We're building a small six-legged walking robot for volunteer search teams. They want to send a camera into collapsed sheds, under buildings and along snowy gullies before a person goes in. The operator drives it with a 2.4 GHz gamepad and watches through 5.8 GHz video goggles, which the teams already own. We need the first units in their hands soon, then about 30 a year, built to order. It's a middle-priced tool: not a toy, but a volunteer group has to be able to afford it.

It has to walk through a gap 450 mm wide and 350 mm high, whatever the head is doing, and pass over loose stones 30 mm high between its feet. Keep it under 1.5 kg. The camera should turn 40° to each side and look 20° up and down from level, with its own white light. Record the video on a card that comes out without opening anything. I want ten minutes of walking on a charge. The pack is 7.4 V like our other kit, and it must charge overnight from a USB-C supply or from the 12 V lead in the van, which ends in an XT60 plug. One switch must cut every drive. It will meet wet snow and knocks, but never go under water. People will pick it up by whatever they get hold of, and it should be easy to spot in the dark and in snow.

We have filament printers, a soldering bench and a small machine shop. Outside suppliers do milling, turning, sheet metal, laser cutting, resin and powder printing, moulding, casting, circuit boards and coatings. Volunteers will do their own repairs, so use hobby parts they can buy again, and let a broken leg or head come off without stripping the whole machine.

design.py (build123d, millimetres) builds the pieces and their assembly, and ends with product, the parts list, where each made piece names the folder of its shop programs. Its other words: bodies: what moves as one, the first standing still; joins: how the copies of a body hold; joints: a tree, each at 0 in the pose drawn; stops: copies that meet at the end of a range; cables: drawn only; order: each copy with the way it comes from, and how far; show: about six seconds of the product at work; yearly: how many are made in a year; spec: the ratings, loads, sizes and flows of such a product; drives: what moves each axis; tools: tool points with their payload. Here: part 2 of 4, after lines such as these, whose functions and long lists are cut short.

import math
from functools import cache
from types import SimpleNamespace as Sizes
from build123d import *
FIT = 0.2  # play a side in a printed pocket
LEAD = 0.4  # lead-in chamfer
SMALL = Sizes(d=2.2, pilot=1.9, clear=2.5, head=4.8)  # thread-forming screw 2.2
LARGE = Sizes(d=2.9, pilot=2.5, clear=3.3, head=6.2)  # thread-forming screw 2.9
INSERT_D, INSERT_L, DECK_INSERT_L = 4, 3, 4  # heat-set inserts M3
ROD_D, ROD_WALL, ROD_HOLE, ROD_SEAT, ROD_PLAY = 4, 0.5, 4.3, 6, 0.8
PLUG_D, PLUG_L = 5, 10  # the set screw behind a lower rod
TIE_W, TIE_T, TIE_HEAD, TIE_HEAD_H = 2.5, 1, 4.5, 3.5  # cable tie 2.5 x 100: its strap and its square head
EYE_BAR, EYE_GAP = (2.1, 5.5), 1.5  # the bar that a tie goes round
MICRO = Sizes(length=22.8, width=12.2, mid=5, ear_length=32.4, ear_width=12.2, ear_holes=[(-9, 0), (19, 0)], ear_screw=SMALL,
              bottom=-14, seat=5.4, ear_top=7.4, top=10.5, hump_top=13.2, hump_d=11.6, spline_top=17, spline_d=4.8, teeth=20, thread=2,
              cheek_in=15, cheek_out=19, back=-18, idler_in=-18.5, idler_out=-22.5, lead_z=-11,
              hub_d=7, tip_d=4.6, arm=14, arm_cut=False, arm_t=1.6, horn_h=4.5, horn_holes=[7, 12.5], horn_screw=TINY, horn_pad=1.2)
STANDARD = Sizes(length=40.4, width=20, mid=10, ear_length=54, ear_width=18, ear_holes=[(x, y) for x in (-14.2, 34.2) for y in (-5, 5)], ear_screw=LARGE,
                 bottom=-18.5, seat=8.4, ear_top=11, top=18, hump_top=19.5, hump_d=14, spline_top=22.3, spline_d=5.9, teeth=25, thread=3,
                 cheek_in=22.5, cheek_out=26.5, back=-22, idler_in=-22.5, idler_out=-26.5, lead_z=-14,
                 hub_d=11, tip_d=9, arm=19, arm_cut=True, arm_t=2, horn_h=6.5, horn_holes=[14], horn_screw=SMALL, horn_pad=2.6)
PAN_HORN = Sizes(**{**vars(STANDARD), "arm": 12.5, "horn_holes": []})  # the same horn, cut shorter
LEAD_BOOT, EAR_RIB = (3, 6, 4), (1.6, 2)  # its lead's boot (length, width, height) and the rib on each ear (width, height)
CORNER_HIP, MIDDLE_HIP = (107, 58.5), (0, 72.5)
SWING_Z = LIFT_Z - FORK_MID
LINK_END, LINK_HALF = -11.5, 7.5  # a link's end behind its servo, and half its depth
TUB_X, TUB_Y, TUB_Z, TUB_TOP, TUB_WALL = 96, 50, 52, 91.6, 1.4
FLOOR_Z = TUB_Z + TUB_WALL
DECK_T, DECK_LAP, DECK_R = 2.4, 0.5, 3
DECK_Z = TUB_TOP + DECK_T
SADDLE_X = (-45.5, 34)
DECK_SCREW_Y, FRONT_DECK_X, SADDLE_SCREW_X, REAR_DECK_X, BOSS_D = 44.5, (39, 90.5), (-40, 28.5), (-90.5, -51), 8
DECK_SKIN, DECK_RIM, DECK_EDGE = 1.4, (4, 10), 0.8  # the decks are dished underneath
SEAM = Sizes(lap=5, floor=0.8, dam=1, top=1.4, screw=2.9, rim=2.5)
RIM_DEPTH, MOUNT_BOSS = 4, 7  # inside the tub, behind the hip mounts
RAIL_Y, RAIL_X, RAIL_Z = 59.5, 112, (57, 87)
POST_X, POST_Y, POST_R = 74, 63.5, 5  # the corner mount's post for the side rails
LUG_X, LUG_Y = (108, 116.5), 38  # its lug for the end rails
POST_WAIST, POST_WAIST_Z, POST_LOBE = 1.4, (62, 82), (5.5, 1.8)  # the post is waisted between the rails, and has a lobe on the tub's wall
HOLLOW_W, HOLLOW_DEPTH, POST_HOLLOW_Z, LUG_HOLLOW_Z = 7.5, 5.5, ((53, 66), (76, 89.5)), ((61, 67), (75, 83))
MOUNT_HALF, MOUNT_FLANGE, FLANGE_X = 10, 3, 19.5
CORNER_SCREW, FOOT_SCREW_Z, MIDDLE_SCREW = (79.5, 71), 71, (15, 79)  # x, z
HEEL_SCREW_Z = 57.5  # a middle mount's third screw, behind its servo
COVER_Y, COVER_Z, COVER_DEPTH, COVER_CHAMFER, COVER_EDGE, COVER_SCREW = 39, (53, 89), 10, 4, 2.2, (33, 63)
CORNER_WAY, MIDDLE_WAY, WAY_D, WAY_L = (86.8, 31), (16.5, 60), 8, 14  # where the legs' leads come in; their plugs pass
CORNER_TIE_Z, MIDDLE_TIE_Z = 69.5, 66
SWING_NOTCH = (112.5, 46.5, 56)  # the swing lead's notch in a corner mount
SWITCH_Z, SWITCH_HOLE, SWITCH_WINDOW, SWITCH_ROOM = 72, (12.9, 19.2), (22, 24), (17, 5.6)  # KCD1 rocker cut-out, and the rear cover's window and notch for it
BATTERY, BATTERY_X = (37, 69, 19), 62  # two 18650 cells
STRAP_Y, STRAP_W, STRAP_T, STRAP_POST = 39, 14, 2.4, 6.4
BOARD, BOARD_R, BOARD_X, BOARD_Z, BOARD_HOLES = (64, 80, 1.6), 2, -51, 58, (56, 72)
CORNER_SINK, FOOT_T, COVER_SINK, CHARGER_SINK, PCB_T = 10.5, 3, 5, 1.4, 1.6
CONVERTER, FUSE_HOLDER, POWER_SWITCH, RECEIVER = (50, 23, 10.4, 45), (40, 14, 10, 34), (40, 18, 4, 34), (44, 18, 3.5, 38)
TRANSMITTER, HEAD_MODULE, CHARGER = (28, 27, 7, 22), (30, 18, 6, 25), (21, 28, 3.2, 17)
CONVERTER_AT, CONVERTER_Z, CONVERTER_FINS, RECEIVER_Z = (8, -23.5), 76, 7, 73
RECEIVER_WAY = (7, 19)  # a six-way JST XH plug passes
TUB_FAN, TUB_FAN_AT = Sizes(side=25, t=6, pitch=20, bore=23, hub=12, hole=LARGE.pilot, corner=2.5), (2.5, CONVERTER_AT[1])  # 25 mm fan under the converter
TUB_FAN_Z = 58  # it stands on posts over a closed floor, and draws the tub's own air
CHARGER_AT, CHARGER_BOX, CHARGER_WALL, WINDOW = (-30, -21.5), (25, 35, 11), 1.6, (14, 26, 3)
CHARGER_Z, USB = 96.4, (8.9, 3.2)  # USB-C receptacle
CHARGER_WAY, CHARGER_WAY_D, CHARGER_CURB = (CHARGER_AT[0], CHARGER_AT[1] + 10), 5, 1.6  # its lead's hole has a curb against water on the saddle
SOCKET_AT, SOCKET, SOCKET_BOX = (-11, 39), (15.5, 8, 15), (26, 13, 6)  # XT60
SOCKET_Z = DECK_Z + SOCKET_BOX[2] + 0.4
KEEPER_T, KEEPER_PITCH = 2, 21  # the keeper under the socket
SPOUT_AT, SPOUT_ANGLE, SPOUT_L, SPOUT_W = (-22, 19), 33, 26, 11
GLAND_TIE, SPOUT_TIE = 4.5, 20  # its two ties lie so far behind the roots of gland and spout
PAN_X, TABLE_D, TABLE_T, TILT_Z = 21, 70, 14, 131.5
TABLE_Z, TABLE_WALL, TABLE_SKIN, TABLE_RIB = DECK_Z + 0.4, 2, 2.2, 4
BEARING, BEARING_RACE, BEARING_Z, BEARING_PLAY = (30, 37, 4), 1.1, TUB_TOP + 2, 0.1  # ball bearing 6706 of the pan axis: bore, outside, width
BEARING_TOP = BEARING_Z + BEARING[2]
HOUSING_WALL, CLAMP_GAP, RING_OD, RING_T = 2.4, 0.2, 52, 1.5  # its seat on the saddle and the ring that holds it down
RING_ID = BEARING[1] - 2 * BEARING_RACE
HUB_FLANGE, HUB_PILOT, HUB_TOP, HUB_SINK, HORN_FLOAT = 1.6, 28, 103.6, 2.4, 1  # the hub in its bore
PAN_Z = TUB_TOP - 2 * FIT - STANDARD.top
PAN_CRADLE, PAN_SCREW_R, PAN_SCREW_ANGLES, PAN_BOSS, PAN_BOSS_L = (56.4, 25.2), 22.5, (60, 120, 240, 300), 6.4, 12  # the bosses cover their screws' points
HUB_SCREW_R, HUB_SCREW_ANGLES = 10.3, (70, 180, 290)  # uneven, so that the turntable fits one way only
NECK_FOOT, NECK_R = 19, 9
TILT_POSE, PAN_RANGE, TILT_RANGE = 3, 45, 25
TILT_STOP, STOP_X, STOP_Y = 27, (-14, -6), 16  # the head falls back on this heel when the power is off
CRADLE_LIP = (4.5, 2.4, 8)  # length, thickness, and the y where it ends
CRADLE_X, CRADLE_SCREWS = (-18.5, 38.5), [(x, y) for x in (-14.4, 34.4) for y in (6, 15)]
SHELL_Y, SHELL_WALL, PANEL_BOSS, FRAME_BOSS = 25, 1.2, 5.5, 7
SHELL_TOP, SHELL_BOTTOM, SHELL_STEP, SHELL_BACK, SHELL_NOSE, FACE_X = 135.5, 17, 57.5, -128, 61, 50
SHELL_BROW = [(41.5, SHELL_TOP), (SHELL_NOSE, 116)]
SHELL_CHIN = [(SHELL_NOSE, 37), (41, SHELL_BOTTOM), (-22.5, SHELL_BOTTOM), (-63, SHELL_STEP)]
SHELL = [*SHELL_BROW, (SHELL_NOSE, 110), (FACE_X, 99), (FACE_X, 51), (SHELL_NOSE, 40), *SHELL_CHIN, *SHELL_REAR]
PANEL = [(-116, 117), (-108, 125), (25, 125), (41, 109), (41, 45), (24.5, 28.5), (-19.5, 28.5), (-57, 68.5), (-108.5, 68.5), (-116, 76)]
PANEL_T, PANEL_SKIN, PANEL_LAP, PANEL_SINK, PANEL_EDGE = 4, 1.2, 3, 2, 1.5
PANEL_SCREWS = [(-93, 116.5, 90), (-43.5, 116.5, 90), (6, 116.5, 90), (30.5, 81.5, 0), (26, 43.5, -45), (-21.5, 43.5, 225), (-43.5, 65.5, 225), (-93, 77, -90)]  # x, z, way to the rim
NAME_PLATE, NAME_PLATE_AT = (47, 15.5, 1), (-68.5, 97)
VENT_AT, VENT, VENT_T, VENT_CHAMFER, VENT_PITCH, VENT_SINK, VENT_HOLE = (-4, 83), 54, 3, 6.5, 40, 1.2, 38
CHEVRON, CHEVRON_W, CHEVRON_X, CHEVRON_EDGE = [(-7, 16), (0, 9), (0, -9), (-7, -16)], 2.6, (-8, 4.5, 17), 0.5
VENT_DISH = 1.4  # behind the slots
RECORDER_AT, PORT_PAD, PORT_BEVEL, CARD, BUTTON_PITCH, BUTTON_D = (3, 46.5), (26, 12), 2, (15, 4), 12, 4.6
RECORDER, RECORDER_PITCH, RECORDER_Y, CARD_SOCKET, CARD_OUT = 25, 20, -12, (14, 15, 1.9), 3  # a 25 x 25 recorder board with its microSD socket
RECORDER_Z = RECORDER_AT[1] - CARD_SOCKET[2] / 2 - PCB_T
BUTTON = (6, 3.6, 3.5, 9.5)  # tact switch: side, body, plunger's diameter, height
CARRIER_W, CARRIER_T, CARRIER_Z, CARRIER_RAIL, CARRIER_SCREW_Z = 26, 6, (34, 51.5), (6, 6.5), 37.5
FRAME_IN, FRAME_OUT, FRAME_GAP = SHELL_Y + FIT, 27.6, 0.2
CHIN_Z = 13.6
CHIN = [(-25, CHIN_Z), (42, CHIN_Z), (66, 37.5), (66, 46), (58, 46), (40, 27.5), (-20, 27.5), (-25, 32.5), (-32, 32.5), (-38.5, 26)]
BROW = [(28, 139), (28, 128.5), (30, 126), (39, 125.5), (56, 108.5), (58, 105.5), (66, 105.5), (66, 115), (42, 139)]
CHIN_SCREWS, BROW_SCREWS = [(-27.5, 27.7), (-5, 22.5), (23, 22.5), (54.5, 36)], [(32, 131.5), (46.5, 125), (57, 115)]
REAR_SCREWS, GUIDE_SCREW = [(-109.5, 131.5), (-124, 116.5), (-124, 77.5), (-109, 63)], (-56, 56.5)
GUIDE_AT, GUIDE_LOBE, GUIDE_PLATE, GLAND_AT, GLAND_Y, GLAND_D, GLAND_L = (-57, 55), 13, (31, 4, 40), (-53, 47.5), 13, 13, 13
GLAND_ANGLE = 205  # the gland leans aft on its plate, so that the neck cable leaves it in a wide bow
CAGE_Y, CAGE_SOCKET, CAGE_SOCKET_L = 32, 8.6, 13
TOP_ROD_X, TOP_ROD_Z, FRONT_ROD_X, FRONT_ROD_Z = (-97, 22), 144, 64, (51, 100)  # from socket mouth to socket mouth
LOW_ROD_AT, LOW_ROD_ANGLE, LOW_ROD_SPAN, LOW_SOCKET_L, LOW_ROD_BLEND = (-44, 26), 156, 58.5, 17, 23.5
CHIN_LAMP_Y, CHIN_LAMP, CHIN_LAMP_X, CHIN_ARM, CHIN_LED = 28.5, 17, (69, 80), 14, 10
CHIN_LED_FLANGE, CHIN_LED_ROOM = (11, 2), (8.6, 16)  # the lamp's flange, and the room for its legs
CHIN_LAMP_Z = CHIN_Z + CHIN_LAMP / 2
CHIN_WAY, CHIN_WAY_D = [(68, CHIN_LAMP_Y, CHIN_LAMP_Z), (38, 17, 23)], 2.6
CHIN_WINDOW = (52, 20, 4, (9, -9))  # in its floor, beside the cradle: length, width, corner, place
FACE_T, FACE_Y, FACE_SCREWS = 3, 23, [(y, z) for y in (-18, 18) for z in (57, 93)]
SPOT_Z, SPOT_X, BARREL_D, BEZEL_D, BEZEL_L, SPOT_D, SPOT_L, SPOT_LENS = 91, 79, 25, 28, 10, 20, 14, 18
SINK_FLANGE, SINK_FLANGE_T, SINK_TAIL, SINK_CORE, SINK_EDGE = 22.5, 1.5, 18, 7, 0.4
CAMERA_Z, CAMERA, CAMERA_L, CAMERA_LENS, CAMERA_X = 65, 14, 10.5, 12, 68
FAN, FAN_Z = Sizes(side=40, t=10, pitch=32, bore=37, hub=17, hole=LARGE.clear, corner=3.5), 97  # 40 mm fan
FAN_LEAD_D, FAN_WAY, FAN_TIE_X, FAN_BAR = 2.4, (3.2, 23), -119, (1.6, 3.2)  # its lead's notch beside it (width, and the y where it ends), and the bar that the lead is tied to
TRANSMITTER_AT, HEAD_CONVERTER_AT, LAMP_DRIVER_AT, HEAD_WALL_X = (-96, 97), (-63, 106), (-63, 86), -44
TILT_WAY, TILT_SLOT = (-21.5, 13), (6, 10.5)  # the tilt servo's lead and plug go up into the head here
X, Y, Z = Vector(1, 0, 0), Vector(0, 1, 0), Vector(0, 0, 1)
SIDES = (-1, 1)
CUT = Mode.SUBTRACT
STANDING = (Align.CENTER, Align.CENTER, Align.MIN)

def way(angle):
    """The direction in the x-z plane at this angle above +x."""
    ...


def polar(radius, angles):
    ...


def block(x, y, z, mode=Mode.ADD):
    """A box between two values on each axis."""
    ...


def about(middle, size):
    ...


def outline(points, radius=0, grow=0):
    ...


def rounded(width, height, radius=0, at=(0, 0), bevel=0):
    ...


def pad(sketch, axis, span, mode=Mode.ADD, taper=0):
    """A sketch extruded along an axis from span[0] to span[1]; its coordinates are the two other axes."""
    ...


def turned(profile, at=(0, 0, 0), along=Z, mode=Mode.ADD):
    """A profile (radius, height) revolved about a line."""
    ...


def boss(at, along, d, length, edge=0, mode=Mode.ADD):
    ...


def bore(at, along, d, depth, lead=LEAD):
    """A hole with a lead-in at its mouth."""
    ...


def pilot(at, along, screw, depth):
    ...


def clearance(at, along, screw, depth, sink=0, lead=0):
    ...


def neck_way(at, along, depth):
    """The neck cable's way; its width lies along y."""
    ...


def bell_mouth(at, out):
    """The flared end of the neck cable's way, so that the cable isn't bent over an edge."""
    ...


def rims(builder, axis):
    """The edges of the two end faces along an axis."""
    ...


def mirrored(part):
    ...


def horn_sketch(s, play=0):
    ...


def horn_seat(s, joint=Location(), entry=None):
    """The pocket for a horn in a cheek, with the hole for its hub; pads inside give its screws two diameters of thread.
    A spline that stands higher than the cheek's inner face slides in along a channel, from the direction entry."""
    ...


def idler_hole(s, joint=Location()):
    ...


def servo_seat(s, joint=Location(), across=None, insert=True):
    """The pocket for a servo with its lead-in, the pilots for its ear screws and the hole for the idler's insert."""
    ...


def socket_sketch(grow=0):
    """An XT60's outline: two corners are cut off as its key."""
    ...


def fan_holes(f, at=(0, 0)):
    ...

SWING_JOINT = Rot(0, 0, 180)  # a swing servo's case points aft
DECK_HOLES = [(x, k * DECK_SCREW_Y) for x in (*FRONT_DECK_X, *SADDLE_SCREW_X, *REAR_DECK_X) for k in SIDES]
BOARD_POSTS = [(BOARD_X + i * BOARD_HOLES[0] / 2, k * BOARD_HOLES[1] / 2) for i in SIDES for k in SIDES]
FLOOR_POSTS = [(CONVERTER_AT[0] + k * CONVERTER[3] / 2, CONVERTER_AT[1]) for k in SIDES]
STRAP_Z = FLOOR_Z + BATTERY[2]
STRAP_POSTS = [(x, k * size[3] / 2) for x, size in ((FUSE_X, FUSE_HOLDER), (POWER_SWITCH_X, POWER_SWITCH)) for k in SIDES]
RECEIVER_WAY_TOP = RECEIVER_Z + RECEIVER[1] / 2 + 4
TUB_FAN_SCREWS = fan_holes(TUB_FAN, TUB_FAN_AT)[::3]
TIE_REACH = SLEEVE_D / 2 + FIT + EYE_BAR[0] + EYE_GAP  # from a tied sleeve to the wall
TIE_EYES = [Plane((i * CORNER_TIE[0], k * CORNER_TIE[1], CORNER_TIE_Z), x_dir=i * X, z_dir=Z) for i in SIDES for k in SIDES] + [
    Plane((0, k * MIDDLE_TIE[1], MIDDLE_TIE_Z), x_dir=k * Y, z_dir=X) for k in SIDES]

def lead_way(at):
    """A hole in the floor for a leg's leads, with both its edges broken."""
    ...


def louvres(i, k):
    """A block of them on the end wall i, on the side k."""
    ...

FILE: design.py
def make_tub():
    inner_x, inner_y, eye_depth = TUB_X - TUB_WALL, TUB_Y - TUB_WALL, EYE_BAR[0] + EYE_GAP
    with BuildPart() as tub:
        pad(rounded(2 * TUB_X, 2 * TUB_Y, 1), "z", (TUB_Z, TUB_TOP))
        chamfer(tub.edges().group_by(Axis.Z)[0], 0.5)
        block(about(0, 2 * inner_x), about(0, 2 * inner_y), (FLOOR_Z, TUB_TOP), CUT)
        for k in SIDES:  # a rim and a floor block take the middle legs' moment
            pad(outline([(k * inner_y, TUB_TOP), (k * (inner_y - RIM_DEPTH), TUB_TOP), (k * (inner_y - RIM_DEPTH), TUB_TOP - 2), (k * inner_y, TUB_TOP - 2 - RIM_DEPTH)]), "x", SADDLE_SCREW_X)
            block(about(0, MOUNT_BOSS), (k * (TUB_Y - 8.5), k * inner_y), (FLOOR_Z, HEEL_SCREW_Z + 3.5))
            pilot((0, k * TUB_Y, HEEL_SCREW_Z), -k * Y, LARGE, 7.3)
            block(about(0, MOUNT_BOSS), (k * (inner_y - eye_depth), k * inner_y), (HEEL_SCREW_Z + 3.5, MIDDLE_TIE_Z + EYE_BAR[1] / 2))
            block(about(0, TIE_W + 0.5), (k * (inner_y - eye_depth), k * inner_y), (HEEL_SCREW_Z + 3.5, MIDDLE_TIE_Z - EYE_BAR[1] / 2), CUT)
        for x, y in DECK_HOLES:  # bosses for the deck
            k, low, span = math.copysign(1, y), TUB_TOP - 7, about(x, BOSS_D)
            if abs(x) == FRONT_DECK_X[1]:
                low, span = FOOT_SCREW_Z - 4, (x - math.copysign(BOSS_D / 2, x), math.copysign(inner_x, x))
            pad(outline([(k * inner_y, TUB_TOP), (y - k * BOSS_D / 2, TUB_TOP), (y - k * BOSS_D / 2, low), (k * inner_y, low - 8)]), "x", span)
            bore((x, y, TUB_TOP), -Z, INSERT_D, DECK_INSERT_L + 2.5, 0.2)
        for i in SIDES:
            for k in SIDES:
                for x, z in (CORNER_SCREW, MIDDLE_SCREW):  # bosses for the hip mounts
                    pad(outline([(k * inner_y, z + 3.5), (k * (TUB_Y - 8.5), z + 3.5), (k * (TUB_Y - 8.5), z - 3), (k * inner_y, z - 10.5)]), "x", about(i * x, MOUNT_BOSS))
                    pilot((i * x, k * TUB_Y, z), -k * Y, LARGE, 7.3)
                pilot((i * TUB_X, k * DECK_SCREW_Y, FOOT_SCREW_Z), -i * X, SMALL, 7.3)
                block((i * inner_x, i * (inner_x - eye_depth)), about(k * COVER_SCREW[0], EYE_BAR[1]), (FLOOR_Z, CORNER_TIE_Z + 3.5))
                pilot((i * TUB_X, k * COVER_SCREW[0], COVER_SCREW[1]), -i * X, SMALL, 5)
                lead_way((i * CORNER_WAY[0], k * CORNER_WAY[1]))
                louvres(i, k)
        for eye in TIE_EYES:  # the slots for the leg sleeves' ties
            with Locations(eye * Pos(TIE_REACH - EYE_GAP / 2, 0, 0)):
                Box(EYE_GAP, EYE_BAR[1], TIE_W + 0.5, mode=CUT)
        for k in SIDES:
            with BuildSketch(Plane.XZ.offset(-k * (TUB_Y - 4))):
                with Locations((MIDDLE_WAY[0], (MIDDLE_WAY[1] + TUB_Z - 5) / 2)):
                    SlotCenterToCenter(MIDDLE_WAY[1] - TUB_Z + 5, WAY_D, rotation=90)
            extrude(amount=4, both=True, mode=CUT)
            lead_way((MIDDLE_WAY[0], k * (TUB_Y + 2 - WAY_L / 2)))
            y = k * RECEIVER[3] / 2  # the receiver stands on the front wall
            block((inner_x, TUB_X - 5), about(y, 5.5), (FLOOR_Z, RECEIVER_Z + 3))
            pilot((TUB_X, y, RECEIVER_Z), -X, SMALL, 5)
        block((inner_x, TUB_X), about(0, RECEIVER_WAY[0]), (RECEIVER_WAY_TOP - RECEIVER_WAY[1], RECEIVER_WAY_TOP), CUT)
        pad(rounded(*SWITCH_HOLE, at=(0, SWITCH_Z)), "x", (-TUB_X, -inner_x), CUT)
        # battery, board and converter
        pad(rounded(BATTERY[0] + 3.6, BATTERY[1] + 3.6, 1, (BATTERY_X, 0)), "z", (FLOOR_Z, FLOOR_Z + 6))
        block(about(BATTERY_X, BATTERY[0] + 2 * FIT), about(0, BATTERY[1] + 2 * FIT), (FLOOR_Z, FLOOR_Z + 6), CUT)
        for k in SIDES:
            boss((BATTERY_X, k * STRAP_Y, FLOOR_Z), Z, 7, BATTERY[2])
            pilot((BATTERY_X, k * STRAP_Y, STRAP_Z), -Z, LARGE, 8)
        for posts, top in ((BOARD_POSTS, BOARD_Z), (FLOOR_POSTS, CONVERTER_Z)):
            for x, y in posts:
                boss((x, y, FLOOR_Z), Z, 5.5, top - FLOOR_Z)
                pilot((x, y, top), -Z, SMALL, 5.4)
        for x, y in fan_holes(TUB_FAN, TUB_FAN_AT):  # the fan's posts
            boss((x, y, FLOOR_Z), Z, 5.5, TUB_FAN_Z - FLOOR_Z)
        for x, y in TUB_FAN_SCREWS:
            clearance((x, y, TUB_Z), Z, LARGE, TUB_FAN_Z - TUB_Z)
    return tub.part


DECK_W = 2 * (TUB_Y + DECK_LAP)


def saddle_sketch(grow=0, round_screws=0):
    """The saddle's outline, grown toward both decks; it keeps this far from their screws."""
    with BuildSketch() as sketch:
        add(rounded(SADDLE_X[1] - SADDLE_X[0] + 2 * grow, DECK_W, at=(sum(SADDLE_X) / 2, 0)))
        with Locations((PAN_X, 0)):
            Circle(TABLE_D / 2 + grow)
        if round_screws:
            with Locations(*[(x, k * DECK_SCREW_Y) for x in (FRONT_DECK_X[0], REAR_DECK_X[1]) for k in SIDES]):
                Circle(round_screws, mode=CUT)
    return sketch.sketch


def deck_holes(screws):
    for x in screws:
        for k in SIDES:
            clearance((x, k * DECK_SCREW_Y, DECK_T), -Z, LARGE, DECK_T)


def deck_plate(span, screws):
    """It is cut to the saddle, and its lip laps the saddle's gutter."""
    length, middle = span[1] - span[0], (sum(span) / 2, 0)
    with BuildPart() as deck:
        pad(rounded(length, DECK_W, DECK_R, middle), "z", (0, DECK_T))
        chamfer(deck.edges().group_by(Axis.Z)[-1], DECK_EDGE)
        with BuildSketch():
            add(rounded(length - 2 * DECK_RIM[0], DECK_W - 2 * DECK_RIM[1], DECK_R, middle))
            add(saddle_sketch(SEAM.lap + FIT + SEAM.rim), mode=CUT)
        extrude(amount=DECK_T - DECK_SKIN, mode=CUT)
        pad(saddle_sketch(FIT), "z", (0, DECK_T), CUT)
        pad(saddle_sketch(SEAM.lap + FIT, SEAM.screw - FIT), "z", (0, SEAM.top), CUT)
        deck_holes(screws)
    return deck.part


def make_front_deck():
    return deck_plate((SADDLE_X[1] - DECK_R, TUB_X + DECK_LAP), FRONT_DECK_X)


def make_rear_deck():
    return deck_plate((-TUB_X - DECK_LAP, SADDLE_X[0] + DECK_R), REAR_DECK_X)


SPOUT_WAY = way(180 - SPOUT_ANGLE)
CHARGER_POSTS = [(CHARGER_AT[0] + k * CHARGER[3] / 2, CHARGER_AT[1]) for k in SIDES]
PAN_SCREWS, HUB_SCREWS = polar(PAN_SCREW_R, PAN_SCREW_ANGLES), polar(HUB_SCREW_R, HUB_SCREW_ANGLES)
KEEPER_SCREWS = [(SOCKET_AT[0] + k * KEEPER_PITCH / 2, SOCKET_AT[1]) for k in SIDES]
KEEPER_Z = SOCKET_Z - SOCKET[2] - KEEPER_T


def make_saddle():
    housing = BEARING_TOP - CLAMP_GAP - TUB_TOP
    with BuildPart() as saddle:
        pad(saddle_sketch(SEAM.lap, SEAM.screw), "z", (0, SEAM.top))
        pad(saddle_sketch(SEAM.lap - SEAM.dam, SEAM.screw + SEAM.dam), "z", (SEAM.floor, SEAM.top), CUT)
        pad(saddle_sketch(), "z", (0, DECK_T))
        chamfer(saddle.edges().group_by(Axis.Z)[-1].filter_by(Axis.X), DECK_EDGE)
        deck_holes(SADDLE_SCREW_X)
        # power socket
        top = DECK_T + SOCKET_BOX[2]
        pad(rounded(*SOCKET_BOX[:2], 1.5, SOCKET_AT), "z", (DECK_T, top))
        chamfer(saddle.edges().group_by(Axis.Z)[-1], 0.6)
        pad(Pos(*SOCKET_AT) * socket_sketch(0.75 * FIT), "z", (0, top), CUT)
        for x, y in KEEPER_SCREWS:
            pilot((x, y, 0), Z, SMALL, 6.4)
        # the pan bearing's seat, under the turntable
        boss((PAN_X, 0, 0), Z, BEARING[1] + 2 * HOUSING_WALL, housing)
        for x, y in PAN_SCREWS:
            boss((PAN_X + x, y, 0), Z, PAN_BOSS + 0.6, housing)
            clearance((PAN_X + x, y, 0), Z, LARGE, housing)
        bore((PAN_X, 0, housing), -Z, BEARING[1] + 2 * BEARING_PLAY, BEARING[2] - CLAMP_GAP, 0.3)
        bore((PAN_X, 0, 0), Z, RING_ID, housing, 0)
        # spout for the neck cable
        root = Vector(SPOUT_AT[0], 0, DECK_T)
        across, end = way(90 - SPOUT_ANGLE) * SPOUT_W / 2, root + SPOUT_WAY * SPOUT_L
        low, high = end - across, end + across
        side = [(root.X + SPOUT_W * 0.8, DECK_T), (root.X + SPOUT_W * 0.8, DECK_T + 1.3), (high.X, high.Z), (low.X, low.Z), (low.X + low.Z - DECK_T, DECK_T)]
        pad(outline(side), "y", about(SPOUT_AT[1], SPOUT_W))
        neck_way(end + Y * SPOUT_AT[1], -SPOUT_WAY, SPOUT_L + 12)
        bell_mouth(end + Y * SPOUT_AT[1], SPOUT_WAY)
        # charger
        for x, y in CHARGER_POSTS:
            boss((x, y, DECK_T), Z, 4.2, CHARGER_Z - DECK_Z)
            clearance((x, y, 0), Z, SMALL, CHARGER_Z - TUB_TOP, CHARGER_SINK)
        boss((*CHARGER_WAY, DECK_T), Z, CHARGER_WAY_D + 2.4, CHARGER_CURB)
        bore((*CHARGER_WAY, 0), Z, CHARGER_WAY_D, DECK_T + CHARGER_CURB)
    return saddle.part


def make_socket_keeper():
    """A stirrup under the saddle."""
    height = TUB_TOP - KEEPER_Z
    with BuildPart() as keeper:
        pad(rounded(KEEPER_PITCH + 5.4, SOCKET[1], 1.5), "z", (0, height))
        block(about(0, SOCKET[0] + 2 * FIT), about(0, SOCKET[1]), (KEEPER_T, height), CUT)
        pad(rounded(12, 4.6, 2), "z", (0, KEEPER_T), CUT)
        for k in SIDES:
            clearance((k * KEEPER_PITCH / 2, 0, 0), Z, SMALL, height)
    return keeper.part


def make_charger_housing():
    length, width, height = CHARGER_BOX
    board, roof = CHARGER_Z + PCB_T - DECK_Z, height - CHARGER_WALL
    with BuildPart() as housing:
        pad(rounded(length, width, 2.5), "z", (0, height))
        chamfer(housing.edges().group_by(Axis.Z)[-1], 0.8)
        pad(rounded(length - 2 * CHARGER_WALL, width - 2 * CHARGER_WALL, 1), "z", (0, roof), CUT)
        for k in SIDES:
            block((k * (CHARGER[3] / 2 - 2.4), k * (length / 2 - CHARGER_WALL)), about(0, 5.5), (board, roof))
        pad(rounded(WINDOW[0] + 2 * FIT, WINDOW[1] + 2 * FIT, WINDOW[2]), "z", (roof, height), CUT)
        for k in SIDES:
            pilot((k * CHARGER[3] / 2, 0, board), Z, SMALL, 5.2)
        pad(rounded(USB[0] + 0.5, USB[1] + 0.5, USB[1] / 2, (0, board + USB[1] / 2 - 0.1)), "y", (-width / 2, -width / 2 + CHARGER_WALL), CUT)
    return housing.part


def make_charger_window():
    with BuildPart() as window:
        pad(rounded(*WINDOW), "z", (0, CHARGER_WALL + 0.6))
        chamfer(window.edges().group_by(Axis.Z)[-1], 0.5)
    return window.part


def end_cover(switch):
    """Its back lies on the tub's end wall, at x = 0."""
    width, height, mid = 2 * COVER_Y, COVER_Z[1] - COVER_Z[0], sum(COVER_Z) / 2 - TUB_Z
    with BuildPart() as cover:
        pad(rounded(width, height, at=(0, mid), bevel=COVER_CHAMFER), "x", (0, COVER_DEPTH))
        chamfer(cover.edges().group_by(Axis.X)[-1], COVER_EDGE)
        hollow, floor = rounded(width - 2 * TUB_WALL, height - 2 * TUB_WALL, at=(0, mid), bevel=COVER_CHAMFER - 0.6), COVER_DEPTH - TUB_WALL
        pad(hollow, "x", (0, floor - TUB_WALL), CUT)
        pad(hollow, "x", (floor - TUB_WALL, floor), CUT, taper=45)
        for k in SIDES:
            at = Vector(COVER_DEPTH, k * COVER_SCREW[0], COVER_SCREW[1] - TUB_Z)
            boss(at - X, -X, 7.6, COVER_DEPTH - 1)
            clearance(at, -X, SMALL, COVER_DEPTH, COVER_SINK)
        if switch:  # a finger reaches the switch, which sits in the tub's wall
            pad(rounded(*SWITCH_WINDOW, 3, (0, SWITCH_Z - TUB_Z)), "x", (0, COVER_DEPTH), CUT)
        # open underneath, so that it lifts past the switch or the receiver with the rails in place
        across, depth = SWITCH_ROOM if switch else (RECEIVER[0] + 2, PCB_T + RECEIVER[2] + 0.5)
        block((0, depth), about(0, across), (0, mid), CUT)
    return cover.part


def make_front_cover():
    return end_cover(False)


def make_rear_cover():
    return end_cover(True)


def make_battery_strap():
    """It carries the fuse and the power switch, under the front deck."""
    with BuildPart() as strap:
        with BuildSketch():
            RectangleRounded(STRAP_W, 2 * STRAP_Y + 8, 4)
            for x, y in STRAP_POSTS:
                SlotCenterPoint((x / 2, y), (x, y), 5.5)
        extrude(amount=STRAP_T)
        for k in SIDES:
            clearance((0, k * STRAP_Y, STRAP_T), -Z, LARGE, STRAP_T)
        for x, y in STRAP_POSTS:
            boss((x, y, 0), Z, 5.5, STRAP_POST)
            pilot((x, y, STRAP_POST), -Z, SMALL, STRAP_POST - 1)
    return strap.part


def post_sketch(y, z, radius):
    """A rail post's side: its upper corner at y[1] is round."""
    with BuildSketch() as sketch:
        Polygon((y[0], z[0]), (y[1] - math.copysign(1.5, y[1] - y[0]), z[0]), (y[1], z[0] + 1.5), (y[1], z[1]), (y[0], z[1]), align=None)
        fillet(sketch.vertices().sort_by_distance((y[1], z[1], 0))[0], radius)
    return sketch.sketch


def hollow_sketch(middle, z):
    """A hollow in a corner mount, with a roof that prints without support."""
    floor, roof = (height - SWING_Z for height in z)
    gable = [(HOLLOW_W / 2, floor), (HOLLOW_W / 2, roof - HOLLOW_W / 3), (HOLLOW_W / 6, roof)]
    return outline([(middle + x, height) for x, height in gable] + [(middle - x, height) for x, height in gable[::-1]])


def swing_cradle(wall, aft):
    """The floor and ear posts round a swing servo, from the wall behind it; the near post leaves room for the lead."""
    s, flank = MICRO, MICRO.width / 2
    near = s.length / 2 - s.mid + FIT
    block((aft, near), (wall, flank), (s.back, s.seat))
    pad(outline([(wall, s.seat), (flank, s.seat), (flank, 0), (-flank, -2 * flank), (wall, -2 * flank)]), "x", (near, -LINK_END))
    servo_seat(s, SWING_JOINT, across=(-flank, flank + FIT))


@cache
def make_corner_mount_a():
    """Left front and right rear; its origin is the swing joint."""
    s, (x0, y0) = MICRO, CORNER_HIP
    wall, top, flank = TUB_Y - y0, TUB_TOP - SWING_Z, MICRO.width / 2
    ear_end = -s.mid - s.ear_length / 2 - 0.3
    with BuildPart() as mount:
        block((ear_end, LUG_X[1] - x0), (wall, -flank - FIT), (s.back, top))
        pad(post_sketch((wall, POST_Y - y0), (s.back, top), POST_R), "x", (POST_X - x0, ear_end))
        face, (low, high) = POST_Y - y0, (z - SWING_Z for z in POST_WAIST_Z)
        pad(outline([(face, low), (face - POST_WAIST, low + 2 * POST_WAIST), (face - POST_WAIST, high - 2 * POST_WAIST), (face, high)]), "x", (POST_X - x0, ear_end), CUT)
        root, tip = POST_X - x0, POST_X - POST_LOBE[0] - x0
        pad(outline([(root, s.back), (tip, s.back + POST_LOBE[0]), (tip, high - POST_LOBE[0] / 2), (root, high + POST_LOBE[0] / 2)]), "y", (wall, wall + POST_LOBE[1]))
        pad(post_sketch((wall, LUG_Y - y0), (s.back, top), POST_R), "x", (LUG_X[0] - x0, LUG_X[1] - x0))
        block((TUB_X - x0, TUB_X + FOOT_T - x0), (COVER_Y + 1 - y0, wall), (s.back, FOOT_SCREW_Z + 10 - SWING_Z))
        block((TUB_X - x0, LUG_X[0] - x0), (COVER_Y + 6 - y0, wall), (s.back, s.back + 3))
        for z in POST_HOLLOW_Z:
            pad(hollow_sketch(CORNER_SCREW[0] - x0, z), "y", (wall, wall + HOLLOW_DEPTH), CUT)
        for z in LUG_HOLLOW_Z:
            pad(hollow_sketch((LUG_Y + TUB_Y) / 2 - y0, z), "x", (LUG_X[0] - x0, LUG_X[0] + HOLLOW_DEPTH - x0), CUT)
        swing_cradle(wall, ear_end)
        block((SWING_NOTCH[0] - x0, LUG_X[1] - x0), (SWING_NOTCH[1] - y0, -flank + 2), (s.back, SWING_NOTCH[2] - SWING_Z), CUT)
        for z in RAIL_Z:
            bore((POST_X - x0, RAIL_Y - y0, z - SWING_Z), X, ROD_HOLE, ROD_SEAT)
            bore((RAIL_X - x0, LUG_Y - y0, z - SWING_Z), Y, ROD_HOLE, ROD_SEAT)
        clearance((CORNER_SCREW[0] - x0, POST_Y - y0, CORNER_SCREW[1] - SWING_Z), -Y, LARGE, POST_Y - TUB_Y, CORNER_SINK)
        clearance((LUG_X[1] - x0, DECK_SCREW_Y - y0, FOOT_SCREW_Z - SWING_Z), -X, SMALL, LUG_X[1] - TUB_X, LUG_X[1] - TUB_X - FOOT_T)
    return mount.part


def make_corner_mount_b():
    return mirrored(make_corner_mount_a())


@cache
def make_left_middle_mount():
    s, y0 = MICRO, MIDDLE_HIP[1]
    wall, top, flank = TUB_Y - y0, TUB_TOP - SWING_Z, MICRO.width / 2
    screw_x, screw_z = MIDDLE_SCREW[0], MIDDLE_SCREW[1] - SWING_Z
    lobe = [(MOUNT_HALF, screw_z - 15), (FLANGE_X, screw_z - 5), (FLANGE_X, screw_z + 3), (MOUNT_HALF, top)]
    with BuildPart() as mount:
        pad(post_sketch((wall, POST_Y - y0), (s.back, top), POST_R + 1), "x", about(0, 2 * MOUNT_HALF))
        block(about(0, 2 * MOUNT_HALF), (POST_Y - y0 - 2, -flank - FIT), (s.back, s.seat))
        pad(outline(lobe + [(-x, z) for x, z in lobe[::-1]]), "y", (wall, wall + MOUNT_FLANGE))
        gable = [(MOUNT_HALF - 2.5, HEEL_SCREW_Z + 5 - SWING_Z), (MOUNT_HALF - 2.5, RAIL_Z[1] - 10 - SWING_Z), (2, RAIL_Z[1] - 4.5 - SWING_Z)]  # hollow toward the tub
        pad(outline(gable + [(-x, z) for x, z in gable[::-1]]), "y", (wall, POST_Y - y0 - 3), CUT)
        swing_cradle(POST_Y - y0, -s.mid - s.ear_length / 2 - 0.3)
        for k in SIDES:
            for z in RAIL_Z:
                bore((k * MOUNT_HALF, RAIL_Y - y0, z - SWING_Z), -k * X, ROD_HOLE, ROD_SEAT)
            clearance((k * screw_x, wall + MOUNT_FLANGE, screw_z), -Y, LARGE, MOUNT_FLANGE)
        clearance((0, -flank, HEEL_SCREW_Z - SWING_Z), -Y, LARGE, -flank - wall, -flank - wall - MOUNT_FLANGE)
    return mount.part


def make_right_middle_mount():
    return mirrored(make_left_middle_mount())

ROD_LENGTHS = {"Side rail": POST_X - MOUNT_HALF + 2 * ROD_SEAT - ROD_PLAY, "End rail": 2 * (LUG_Y + ROD_SEAT) - ROD_PLAY,
               "Top rod": TOP_ROD_X[1] - TOP_ROD_X[0] + 2 * ROD_SEAT - ROD_PLAY, "Front rod": FRONT_ROD_Z[1] - FRONT_ROD_Z[0] + 2 * ROD_SEAT - ROD_PLAY,
               "Lower rod": LOW_ROD_SPAN + ROD_SEAT + LOW_SOCKET_L - PLUG_L - 1}


def tube(name, solid=False):
    with BuildPart() as rod:
        with BuildSketch():
            Circle(ROD_D / 2)
            if not solid:
                Circle(ROD_D / 2 - ROD_WALL, mode=CUT)
        extrude(amount=ROD_LENGTHS[name])
    return rod.part


def make_side_rail():
    return tube("Side rail")


def make_end_rail():
    return tube("End rail")


def make_top_rod():
    return tube("Top rod", solid=True)  # the robot is picked up by these


def make_front_rod():
    return tube("Front rod")


def make_lower_rod():
    return tube("Lower rod")


def make_servo_board():
    with BuildPart() as board:
        pad(rounded(*BOARD[:2], BOARD_R), "z", (0, BOARD[2]))
        with GridLocations(*BOARD_HOLES, 2, 2):
            Cylinder(SMALL.clear / 2, BOARD[2], align=STANDING, mode=CUT)
    return board.part


# ================================================================ neck
TILT_JOINT = Rot(90, 0, 0)  # the tilt shaft points to the right
TILT_HORN = Pos(0, 0, TILT_Z - TABLE_Z) * TILT_JOINT * Rot(0, 0, -90)


def make_bearing_ring():
    """It holds the pan bearing's outer ring down in its seat.."""
    with BuildPart() as ring:
        with BuildSketch():
            Circle(RING_OD / 2)
            Circle(RING_ID / 2, mode=CUT)
            with Locations(*PAN_SCREWS):
                Circle(LARGE.clear / 2, mode=CUT)
        extrude(amount=RING_T)
    return ring.part


def make_pan_cradle():
    """It hangs the pan servo under the saddle, so that saddle, neck and head lift off as one by four screws. The servo comes from below
    and its ears are screwed to the underside: only its gear cover enters the window, and its lead's boot passes nothing.."""
    s, top = STANDARD, TUB_TOP - PAN_Z
    window = (s.length + 2 * FIT, s.width + 2 * FIT)
    with BuildPart() as cradle:
        with BuildSketch(Plane.XY.offset(s.ear_top)):
            add(rounded(*PAN_CRADLE, 2, (s.mid, 0)))
            for x, y in PAN_SCREWS:
                SlotCenterPoint((x, y / 2), (x, y), PAN_BOSS)
        extrude(amount=top - s.ear_top)
        for x, y in PAN_SCREWS:
            boss((x, y, top), -Z, PAN_BOSS, PAN_BOSS_L)
            pilot((x, y, top), -Z, LARGE, PAN_BOSS_L)
        pad(rounded(*window, at=(s.mid, 0)), "z", (s.ear_top, top), CUT)
        pad(rounded(window[0] + 2 * LEAD, window[1] + 2 * LEAD, at=(s.mid, 0)), "z", (s.ear_top, s.ear_top + LEAD), CUT, taper=45)
        block(about(s.mid, PAN_CRADLE[0]), about(0, EAR_RIB[0] + 4 * FIT), (s.ear_top, s.ear_top + EAR_RIB[1] + 2 * FIT), CUT)
        for x, y in s.ear_holes:
            pilot((x, y, s.ear_top), Z, s.ear_screw, top - s.ear_top)
    return cradle.part


def make_pan_hub():
    """It stands in the bearing's bore, with its flange under the inner ring, on z = 0. The pan horn lies in its slot, free to
    float up and down, so that the servo only turns the head.."""
    s, r, top = PAN_HORN, BEARING[0] / 2 - BEARING_PLAY, HUB_TOP - BEARING_Z
    flange, step, waist = BEARING[0] / 2 + BEARING_RACE, BEARING[2] - CLAMP_GAP, s.hub_d / 2 + FIT
    with BuildPart() as hub:
        turned([(waist + 2.4, -HUB_FLANGE), (flange, -HUB_FLANGE), (flange, 0), (r, 0), (r, step - 0.3), (r - 0.3, step), (HUB_PILOT / 2, step),
                (HUB_PILOT / 2, top - LEAD), (HUB_PILOT / 2 - LEAD, top), (waist, top), (waist, 2), (waist + 2.4, -0.4)])
        floor = PAN_Z + s.cheek_out - s.arm_t - HORN_FLOAT - BEARING_Z
        block((0, HUB_PILOT), about(0, s.tip_d + FIT), (step, top), CUT)
        pad(horn_sketch(s, FIT / 2), "z", (floor, top), CUT)
        for x, y in HUB_SCREWS:
            pilot((x, y, top), -Z, LARGE, 8)
    return hub.part


def make_turntable():
    s, axis = STANDARD, TILT_Z - TABLE_Z
    roof, foot = TABLE_T - TABLE_SKIN, BEARING_TOP - TABLE_Z
    with BuildPart() as table:
        boss((0, 0, 0), Z, TABLE_D, TABLE_T, 0.8)
        # hollow underneath, but for ribs under the cheeks and the boss that stands on the bearing's inner ring
        boss((0, 0, 0), Z, TABLE_D - 2 * TABLE_WALL, roof, mode=CUT)
        with BuildSketch(Plane.XY.offset(roof)):
            with GridLocations(0, s.cheek_in + s.cheek_out, 1, 2):
                Rectangle(TABLE_D, TABLE_WALL)
            with GridLocations(NECK_FOOT, 0, 2, 1):
                Rectangle(TABLE_WALL, TABLE_D)
            Circle(TABLE_D / 2 - TABLE_WALL / 2, mode=Mode.INTERSECT)
        extrude(amount=-TABLE_RIB)
        shoulder = BEARING[0] / 2 + BEARING_RACE
        turned([(0, foot), (shoulder, foot), (shoulder, roof), (0, roof)])
        bore((0, 0, foot), Z, HUB_PILOT + 2 * FIT, HUB_TOP + CLAMP_GAP - BEARING_TOP, 0)
        for x, y in HUB_SCREWS:
            clearance((x, y, TABLE_T), -Z, LARGE, TABLE_T, HUB_SINK)
        with BuildSketch() as cheek:
            with BuildLine():
                neck = [(k * NECK_R * way(24).X, axis + NECK_R * way(24).Z) for k in SIDES]
                Polyline(neck[0], (-NECK_FOOT, TABLE_T), (NECK_FOOT, TABLE_T), neck[1])
                ThreePointArc(neck[1], (0, axis + NECK_R), neck[0])
            make_face()
        for k in SIDES:
            pad(cheek.sketch, "y", (k * s.cheek_in, k * s.cheek_out))
            outer = table.faces().filter_by(Plane.XZ).sort_by(Axis.Y)[-(k > 0)]
            chamfer(outer.edges().filter_by(lambda edge: edge.center().Z > TABLE_T + 1), 0.8)
        # the heel on which the cradle's underside lies at the backward stop
        slope = way(TILT_POSE + TILT_STOP)
        heel = [(x, axis + (x * slope.Z - s.width / 2) / slope.X) for x in STOP_X]
        pad(outline([(STOP_X[0], TABLE_T), *heel, (STOP_X[1], TABLE_T)]), "y", (STOP_Y, s.cheek_in))
        horn_seat(s, TILT_HORN)
        idler_hole(s, TILT_HORN)
    return table.part


def make_tilt_cradle():
    s, half = STANDARD, STANDARD.width / 2
    with BuildPart() as cradle:
        pad(outline([(CRADLE_X[0], CHIN_Z), (CRADLE_X[0], -half), (CRADLE_X[1] - 2.5, -half), (CRADLE_X[1], -half + 2.5), (CRADLE_X[1], CHIN_Z)]), "y", (-s.seat, -s.back))
        block((CRADLE_X[0] - CRADLE_LIP[0], CRADLE_X[0]), (-s.seat, CRADLE_LIP[2]), (CHIN_Z - CRADLE_LIP[1], CHIN_Z))
        servo_seat(s, TILT_JOINT, across=(-half, half + FIT))
        (near, far), roof = about(-s.lead_z, LEAD_BOOT[2] + 2), LEAD_BOOT[1] / 2 + 1  # the way of the servo's lead and boot, open downward
        pad(outline([(far, -half), (far, roof), (near, roof), (near - half - roof, -half)]), "x", (CRADLE_X[0], -10), CUT)
        for x, y in CRADLE_SCREWS:
            pilot((x, y, CHIN_Z), -Z, LARGE, 7)
    return cradle.part


# ================================================================ head
SHELL_INNER = SHELL_Y - SHELL_WALL
FRAME_SCREWS = [*CHIN_SCREWS, *BROW_SCREWS, *REAR_SCREWS, GUIDE_SCREW]
FAN_HOLES = fan_holes(FAN, (0, FAN_Z))
CARRIER_SCREWS = [(RECORDER_AT[0] + k * BUTTON_PITCH / 2, CARRIER_SCREW_Z) for k in SIDES]
RECORDER_SCREWS = [(RECORDER_AT[0] + k * RECORDER_PITCH / 2, RECORDER_Y + k * RECORDER_PITCH / 2) for k in SIDES]
HEAD_MODULES = [(TRANSMITTER_AT, TRANSMITTER), (HEAD_CONVERTER_AT, HEAD_MODULE), (LAMP_DRIVER_AT, HEAD_MODULE)]
HEAD_POSTS = [(x + k * size[3] / 2, z) for (x, z), size in HEAD_MODULES for k in SIDES]
HEAD_MODULE_Y = SHELL_Y - 6.5
BUTTON_Y = SHELL_Y + PANEL_T - BUTTON[3] - FIT / 2  # the plungers end just under the panel's face
GLAND, GLAND_WAY, SLOPE_OUT = Vector(GLAND_AT[0], GLAND_Y, GLAND_AT[1]), way(GLAND_ANGLE), way(225)
LOW_ROD_WAY = way(LOW_ROD_ANGLE)
FAN_TIE = (FAN_TIE_X, SHELL_INNER - EYE_GAP - FAN_BAR[0] - FIT - FAN_LEAD_D / 2, FAN_Z)


def fan_way(span):
    """The fan's air bore. A notch runs from it to beside the fan's frame; the lead goes through the bore and is laid into the notch."""
    width, end = FAN_WAY
    with BuildSketch() as opening:
        with Locations((0, FAN_Z)):
            Circle(FAN.bore / 2)
        with Locations((end / 2, FAN_Z)):
            SlotOverall(end, width)
    pad(opening.sketch, "x", span, CUT)


def chin_lead_ways():
    for k in SIDES:
        start, end = (Vector(x, k * y, z) for x, y, z in CHIN_WAY)
        boss(start, end - start, CHIN_WAY_D, (end - start).length, mode=CUT)


def make_head_shell():
    outer = outline(SHELL)
    with BuildPart() as shell:
        pad(outer, "y", about(0, 2 * SHELL_Y))
        chamfer(rims(shell, Axis.Y), 0.6)
        pad(outline(SHELL, grow=-SHELL_WALL), "y", about(0, 2 * SHELL_INNER), CUT)
        with BuildSketch() as lobes:
            for x, z, angle in PANEL_SCREWS:
                with Locations(Location((x, z), angle)):
                    SlotCenterPoint((6, 0), (0, 0), 6)
        with BuildSketch() as right_opening:
            add(outline(PANEL, grow=-PANEL_LAP))
            add(lobes.sketch, mode=CUT)
        with BuildSketch() as left_opening:
            add(right_opening.sketch)
            with Locations((HEAD_WALL_X, 0)):
                Rectangle(200, 400, align=(Align.MAX, Align.CENTER), mode=CUT)
            with Locations((RECORDER_AT[0], CARRIER_SCREW_Z + 4)):  # a tongue for the recorder's carrier
                Rectangle(CARRIER_W, 30, align=(Align.CENTER, Align.MAX), mode=CUT)
            for at, size in HEAD_MODULES:  # windows behind the modules
                add(rounded(size[3] - 8, size[1] - 2, 2, at))
        pad(right_opening.sketch, "y", (-SHELL_Y, -SHELL_INNER), CUT)
        pad(left_opening.sketch, "y", (SHELL_INNER, SHELL_Y), CUT)
        for places, radius, depth in ((FRAME_SCREWS, 3.3, FRAME_BOSS), (PANEL_SCREWS, 2.8, PANEL_BOSS)):
            with BuildSketch() as bosses:
                with Locations(*[(x, z) for x, z, *_ in places]):
                    Circle(radius)
            for k in SIDES:
                pad(bosses.sketch, "y", (k * SHELL_INNER, k * (SHELL_Y - depth)))
                for x, z, *_ in places:
                    pilot((x, k * SHELL_Y, z), -k * Y, SMALL, depth)
        # behind the face plate
        pad(outline([(FACE_X - SHELL_WALL, 97), (FACE_X, 97), (FACE_X, 99), (SHELL_NOSE - 2, 108), (FACE_X - SHELL_WALL, 108)]), "y", about(0, 2 * SHELL_INNER))
        boss((FACE_X, 0, SPOT_Z), X, BARREL_D + 0.6, 12, mode=CUT)
        bore((FACE_X, 0, SPOT_Z), -X, SINK_TAIL + 1, SHELL_WALL + 1)
        bore((FACE_X, 0, CAMERA_Z), -X, 7, SHELL_WALL)
        for y, z in FACE_SCREWS:
            block((FACE_X - 5, FACE_X - 1), (y - math.copysign(2.8, y), math.copysign(SHELL_INNER, y)), about(z, 5.6))
            pilot((FACE_X, y, z), -X, SMALL, 5)
        fan_way((SHELL_BACK, SHELL_BACK + SHELL_WALL))
        block(about(FAN_TIE_X, TIE_W + 4), (SHELL_INNER, SHELL_INNER - EYE_GAP - FAN_BAR[0]), about(FAN_Z, FAN_BAR[1]))  # an eye for the fan lead's tie
        block(about(FAN_TIE_X, TIE_W + 0.7), (SHELL_INNER, SHELL_INNER - EYE_GAP), about(FAN_Z, FAN_BAR[1]), CUT)
        for y, z in FAN_HOLES:
            boss((SHELL_BACK + 1, y, z), X, 6.5, 5.5)
            pilot((SHELL_BACK, y, z), X, LARGE, 6.5)
        for x, z in HEAD_POSTS:
            boss((x, SHELL_INNER, z), -Y, 5.5, SHELL_INNER - HEAD_MODULE_Y)
            pilot((x, HEAD_MODULE_Y, z), Y, SMALL, 5.6)
        for x, y in CRADLE_SCREWS:
            bore((x, y, SHELL_BOTTOM), Z, LARGE.head + 0.3, 3, 0)
        for x, z in CARRIER_SCREWS:
            clearance((x, SHELL_Y, z), -Y, SMALL, SHELL_WALL)
        neck_way(GLAND + GLAND_WAY * GLAND_TIE, -GLAND_WAY, 2 * GLAND_TIE)
        pad(rounded(*TILT_SLOT, 1.5, TILT_WAY), "z", (SHELL_BOTTOM, SHELL_BOTTOM + 5), CUT)
        chin_lead_ways()
    return shell.part


def make_recorder_carrier():
    """Its foot is screwed to the shell's left wall and holds the two buttons."""
    x0, back, (rail_w, rail_h), (side, body, *_) = RECORDER_AT[0], SHELL_INNER - CARRIER_T, CARRIER_RAIL, BUTTON
    with BuildPart() as carrier:
        pad(rounded(CARRIER_W, CARRIER_Z[1] - CARRIER_Z[0], 1.5, (x0, sum(CARRIER_Z) / 2)), "y", (SHELL_INNER, back))
        tip, low = RECORDER_Y - RECORDER / 2, RECORDER_Z - rail_h
        block(about(x0, RECORDER_PITCH), (back, tip), (low, low + 1.2))
        for k in SIDES:
            block(about(x0 + k * RECORDER_PITCH / 2, rail_w), (back, tip), (low, RECORDER_Z))
            at = (x0 + k * BUTTON_PITCH / 2, RECORDER_AT[1])
            pad(rounded(side + 2 * FIT, side + 2 * FIT, at=at), "y", (SHELL_INNER, BUTTON_Y), CUT)
            pad(rounded(side + 2 * FIT, 2.4, at=at), "y", (BUTTON_Y, back), CUT)  # the button's leads
        for x, z in CARRIER_SCREWS:
            pilot((x, SHELL_INNER, z), -Y, SMALL, CARRIER_T)
        for x, y in RECORDER_SCREWS:
            pilot((x, y, RECORDER_Z), -Z, SMALL, rail_h)
    return carrier.part


VENT_HOLES = [(VENT_AT[0] + i * VENT_PITCH / 2, VENT_AT[1] + k * VENT_PITCH / 2) for i in SIDES for k in SIDES]


def side_panel(k):
    """Its rim lies at y = 0; k is the side that it covers."""
    face = k * PANEL_T
    with BuildPart() as panel:
        pad(outline(PANEL, 3), "y", (0, face))
        chamfer(panel.edges().group_by(Axis.Y)[-(k > 0)], PANEL_EDGE)
        with BuildSketch() as dish:
            add(outline(PANEL, grow=-PANEL_LAP))
            with Locations(*[(x, z) for x, z, _ in PANEL_SCREWS], *VENT_HOLES):
                Circle(3.8, mode=CUT)
            add(rounded(*PORT_PAD, 2, RECORDER_AT), mode=CUT)
        pad(dish.sketch, "y", (0, face - k * PANEL_SKIN), CUT)
        pad(rounded(VENT_HOLE, VENT_HOLE, 9, VENT_AT), "y", (0, face), CUT)
        for x, z, _ in PANEL_SCREWS:
            clearance((x, face, z), -k * Y, SMALL, PANEL_T, PANEL_SINK, LEAD)
        for x, z in VENT_HOLES:
            boss((x, 0, z), -k * Y, 6, 1.2)
            pilot((x, face, z), -k * Y, SMALL, PANEL_T + 1.2)
        port = CARD if k < 0 else (BUTTON_PITCH + BUTTON_D + FIT, BUTTON_D + FIT)
        pad(rounded(port[0] + 2 * PORT_BEVEL, port[1] + 2 * PORT_BEVEL, at=RECORDER_AT), "y", (face, face - k * PORT_BEVEL), CUT, taper=45)
        if k < 0:
            pad(rounded(*CARD, at=RECORDER_AT), "y", (0, face), CUT)
        else:
            for i in SIDES:
                bore((RECORDER_AT[0] + i * BUTTON_PITCH / 2, 0, RECORDER_AT[1]), Y, BUTTON_D, PANEL_T)
    return panel.part


def make_name_plate():
    with BuildPart() as plate:
        Box(*NAME_PLATE, align=STANDING)
        chamfer(plate.edges().group_by(Axis.Z)[-1], 0.5)
    return plate.part


def make_right_panel():
    return side_panel(-1)


def make_left_panel():
    return side_panel(1)


def make_vent_cover():
    with BuildPart() as cover:
        pad(rounded(VENT, VENT, bevel=VENT_CHAMFER), "z", (0, VENT_T))
        chamfer(cover.edges().group_by(Axis.Z)[-1], 0.7)
        with BuildSketch() as slot:
            with BuildLine():
                Polyline(*CHEVRON)
                offset(amount=CHEVRON_W / 2)
            make_face()
        for x in CHEVRON_X:
            pad(Pos(x, 0) * slot.sketch, "z", (0, VENT_T), CUT)
        chamfer([edge for wire in cover.faces().sort_by(Axis.Z)[-1].inner_wires() for edge in wire.edges()], CHEVRON_EDGE)
        pad(rounded(VENT_HOLE + 2, VENT_HOLE + 2, 12), "z", (0, VENT_DISH), CUT)
        for i in SIDES:
            for k in SIDES:
                clearance((i * VENT_PITCH / 2, k * VENT_PITCH / 2, VENT_T), -Z, SMALL, VENT_T, VENT_SINK)
    return cover.part


def frame_body(points):
    pad(outline(points), "y", about(0, 2 * FRAME_OUT))


def frame_pocket(points, screws):
    """The room for the shell between a frame's cheeks, and the holes of its screws."""
    pad(outline(points), "y", about(0, 2 * FRAME_IN), CUT)
    for k in SIDES:
        for x, z in screws:
            clearance((x, k * FRAME_OUT, z), -k * Y, SMALL, FRAME_OUT - FRAME_IN)


def rod_socket(mouth, along, length=CAGE_SOCKET_L, nose=2, d=CAGE_SOCKET):
    r = d / 2
    turned([(0, 0), (r - 0.5, 0), (r, 0.5), (r, length - nose), (r - nose * 0.7, length), (0, length)], mouth, along)


def horn_web(k):
    """The web that carries a top rod's socket out from a frame's corner, seen along x."""
    return outline([(k * (FRAME_OUT - 8), TOP_ROD_Z - 5.2), (k * (CAGE_Y - 2.6), TOP_ROD_Z + 2.9), (k * (CAGE_Y + 2.9), TOP_ROD_Z - 2.6), (k * (FRAME_OUT - 0.5), TOP_ROD_Z - 10), (k * (FRAME_OUT - 8), TOP_ROD_Z - 8)])


def cross_bar(z):
    """The bar between the front rods' sockets."""
    pad(rounded(8, z[1] - z[0], at=(FRONT_ROD_X + 0.2, sum(z) / 2), bevel=2), "y", about(0, 2 * CAGE_Y))


def make_chin_frame():
    low, high = FRONT_ROD_Z[0] - CAGE_SOCKET_L, FRONT_ROD_Z[0]
    with BuildPart() as chin:
        frame_body(CHIN)
        chamfer(rims(chin, Axis.Y), 0.6)
        cross_bar((low, high - 2.5))
        for k in SIDES:
            rod_socket((FRONT_ROD_X, k * CAGE_Y, high), -Z, nose=3)
            pad(outline([(k * (FRAME_OUT - 1), low - 7), (k * (CAGE_Y + 1.5), low + 1.5), (k * (CAGE_Y + 1.5), low + 7), (k * (FRAME_OUT - 1), low + 7)]), "x", (FRONT_ROD_X - 5.5, FRONT_ROD_X - 1))
            mouth = Vector(LOW_ROD_AT[0], k * CAGE_Y, LOW_ROD_AT[1])
            rod_socket(mouth, -LOW_ROD_WAY, CAGE_SOCKET_L + 4, nose=4)
            with BuildSketch(Plane(mouth, x_dir=-LOW_ROD_WAY, z_dir=k * way(LOW_ROD_ANGLE - 90))):  # the socket runs out into the frame's side
                side = FRAME_OUT - CAGE_Y
                add(outline([(ROD_SEAT, side - 2), (LOW_ROD_BLEND, side - 2), (LOW_ROD_BLEND, side), (CAGE_SOCKET_L, 3), (ROD_SEAT, 3)]))
            extrude(amount=3, both=True)
            at = (k * CHIN_LAMP_Y, CHIN_LAMP_Z)
            pad(rounded(CHIN_ARM, CHIN_ARM + 1.5, 3, (at[0], at[1] - 0.75)), "x", (CHIN[1][0] + 6, CHIN_LAMP_X[0]))
            pad(outline([(CHIN[1][0] - 2, k * 17), (CHIN[1][0] - 2, k * (FRAME_OUT - 1)), (CHIN[1][0] + 6, k * (CHIN_LAMP_Y + 4)), (FRONT_ROD_X - 6, k * CHIN_LAMP_Y), (FRONT_ROD_X - 6, k * (CHIN_LAMP_Y - 5)), (FACE_X, k * 17)]), "z", (CHIN_Z, CHIN_LAMP_Z + 5))
            pad(rounded(CHIN_LAMP, CHIN_LAMP, 5, at), "x", CHIN_LAMP_X)
        chamfer(chin.edges().group_by(Axis.X)[-1], 0.8)
        (_, nose_z), (front, _), (rear, _), (step_x, step_z) = SHELL_CHIN
        frame_pocket([(SHELL_NOSE + FRAME_GAP, step_z), (SHELL_NOSE + FRAME_GAP, nose_z), (front + FRAME_GAP, SHELL_BOTTOM), (rear - FRAME_GAP, SHELL_BOTTOM), (step_x - FRAME_GAP, step_z)], CHIN_SCREWS)
        for k in SIDES:
            bore((FRONT_ROD_X, k * CAGE_Y, high), -Z, ROD_HOLE, ROD_SEAT)
            bore((LOW_ROD_AT[0], k * CAGE_Y, LOW_ROD_AT[1]), -LOW_ROD_WAY, ROD_HOLE, ROD_SEAT)
            bore((CHIN_LAMP_X[1], k * CHIN_LAMP_Y, CHIN_LAMP_Z), -X, CHIN_LED_FLANGE[0] + 2 * FIT, CHIN_LAMP_X[1] - CHIN_LAMP_X[0], 0.3)
            bore((CHIN_LAMP_X[0], k * CHIN_LAMP_Y, CHIN_LAMP_Z), -X, *CHIN_LED_ROOM, 0)
        for x, y in CRADLE_SCREWS:
            clearance((x, y, SHELL_BOTTOM), -Z, LARGE, SHELL_BOTTOM - CHIN_Z)
        pad(rounded(*TILT_SLOT, 1.5, TILT_WAY), "z", (CHIN_Z, SHELL_BOTTOM + 5), CUT)
        pad(rounded(*CHIN_WINDOW), "z", (CHIN_Z, SHELL_BOTTOM), CUT)
        chin_lead_ways()
    return chin.part


HOOD = Pos(BROW[-1][0], 0, BROW[-1][1]) * Rot(0, 225, 0)  # the brow's own frame: it lies on its hood


def make_brow():
    low, high = FRONT_ROD_Z[1], FRONT_ROD_Z[1] + CAGE_SOCKET_L
    slope = sum(BROW[-1])  # the hood lies in the plane x + z = slope
    with BuildPart() as brow:
        frame_body(BROW)
        chamfer(rims(brow, Axis.Y), 0.6)
        cross_bar((BROW[5][1], high + 1))
        for k in SIDES:
            rod_socket((FRONT_ROD_X, k * CAGE_Y, low), Z, CAGE_SOCKET_L + 2, nose=3)
            pad(outline([(k * (FRAME_OUT - 1), high + 7), (k * (CAGE_Y + 1.5), high), (k * (CAGE_Y + 1.5), high - 6), (k * (FRAME_OUT - 1), high - 6)]), "x", (FRONT_ROD_X - 4.5, FRONT_ROD_X + 1))
            rod_socket((TOP_ROD_X[1], k * CAGE_Y, TOP_ROD_Z), X, CAGE_SOCKET_L + 8)
            pad(horn_web(k), "x", (BROW[0][0], BROW[-1][0] + 6))
        pad(outline([(slope - 160, 160), (90, slope - 90), (90, 160)]), "y", about(0, 80), CUT)
        (top_x, _), (_, nose_z) = SHELL_BROW
        frame_pocket([(0, SHELL_TOP), (top_x + FRAME_GAP, SHELL_TOP), (SHELL_NOSE + FRAME_GAP, nose_z), (SHELL_NOSE + FRAME_GAP, low), (0, low)], BROW_SCREWS)
        for k in SIDES:
            bore((FRONT_ROD_X, k * CAGE_Y, low), Z, ROD_HOLE, ROD_SEAT)
            bore((TOP_ROD_X[1], k * CAGE_Y, TOP_ROD_Z), X, ROD_HOLE, ROD_SEAT)
    with BuildPart() as laid:
        add(HOOD.inverse() * brow.part)
    return laid.part
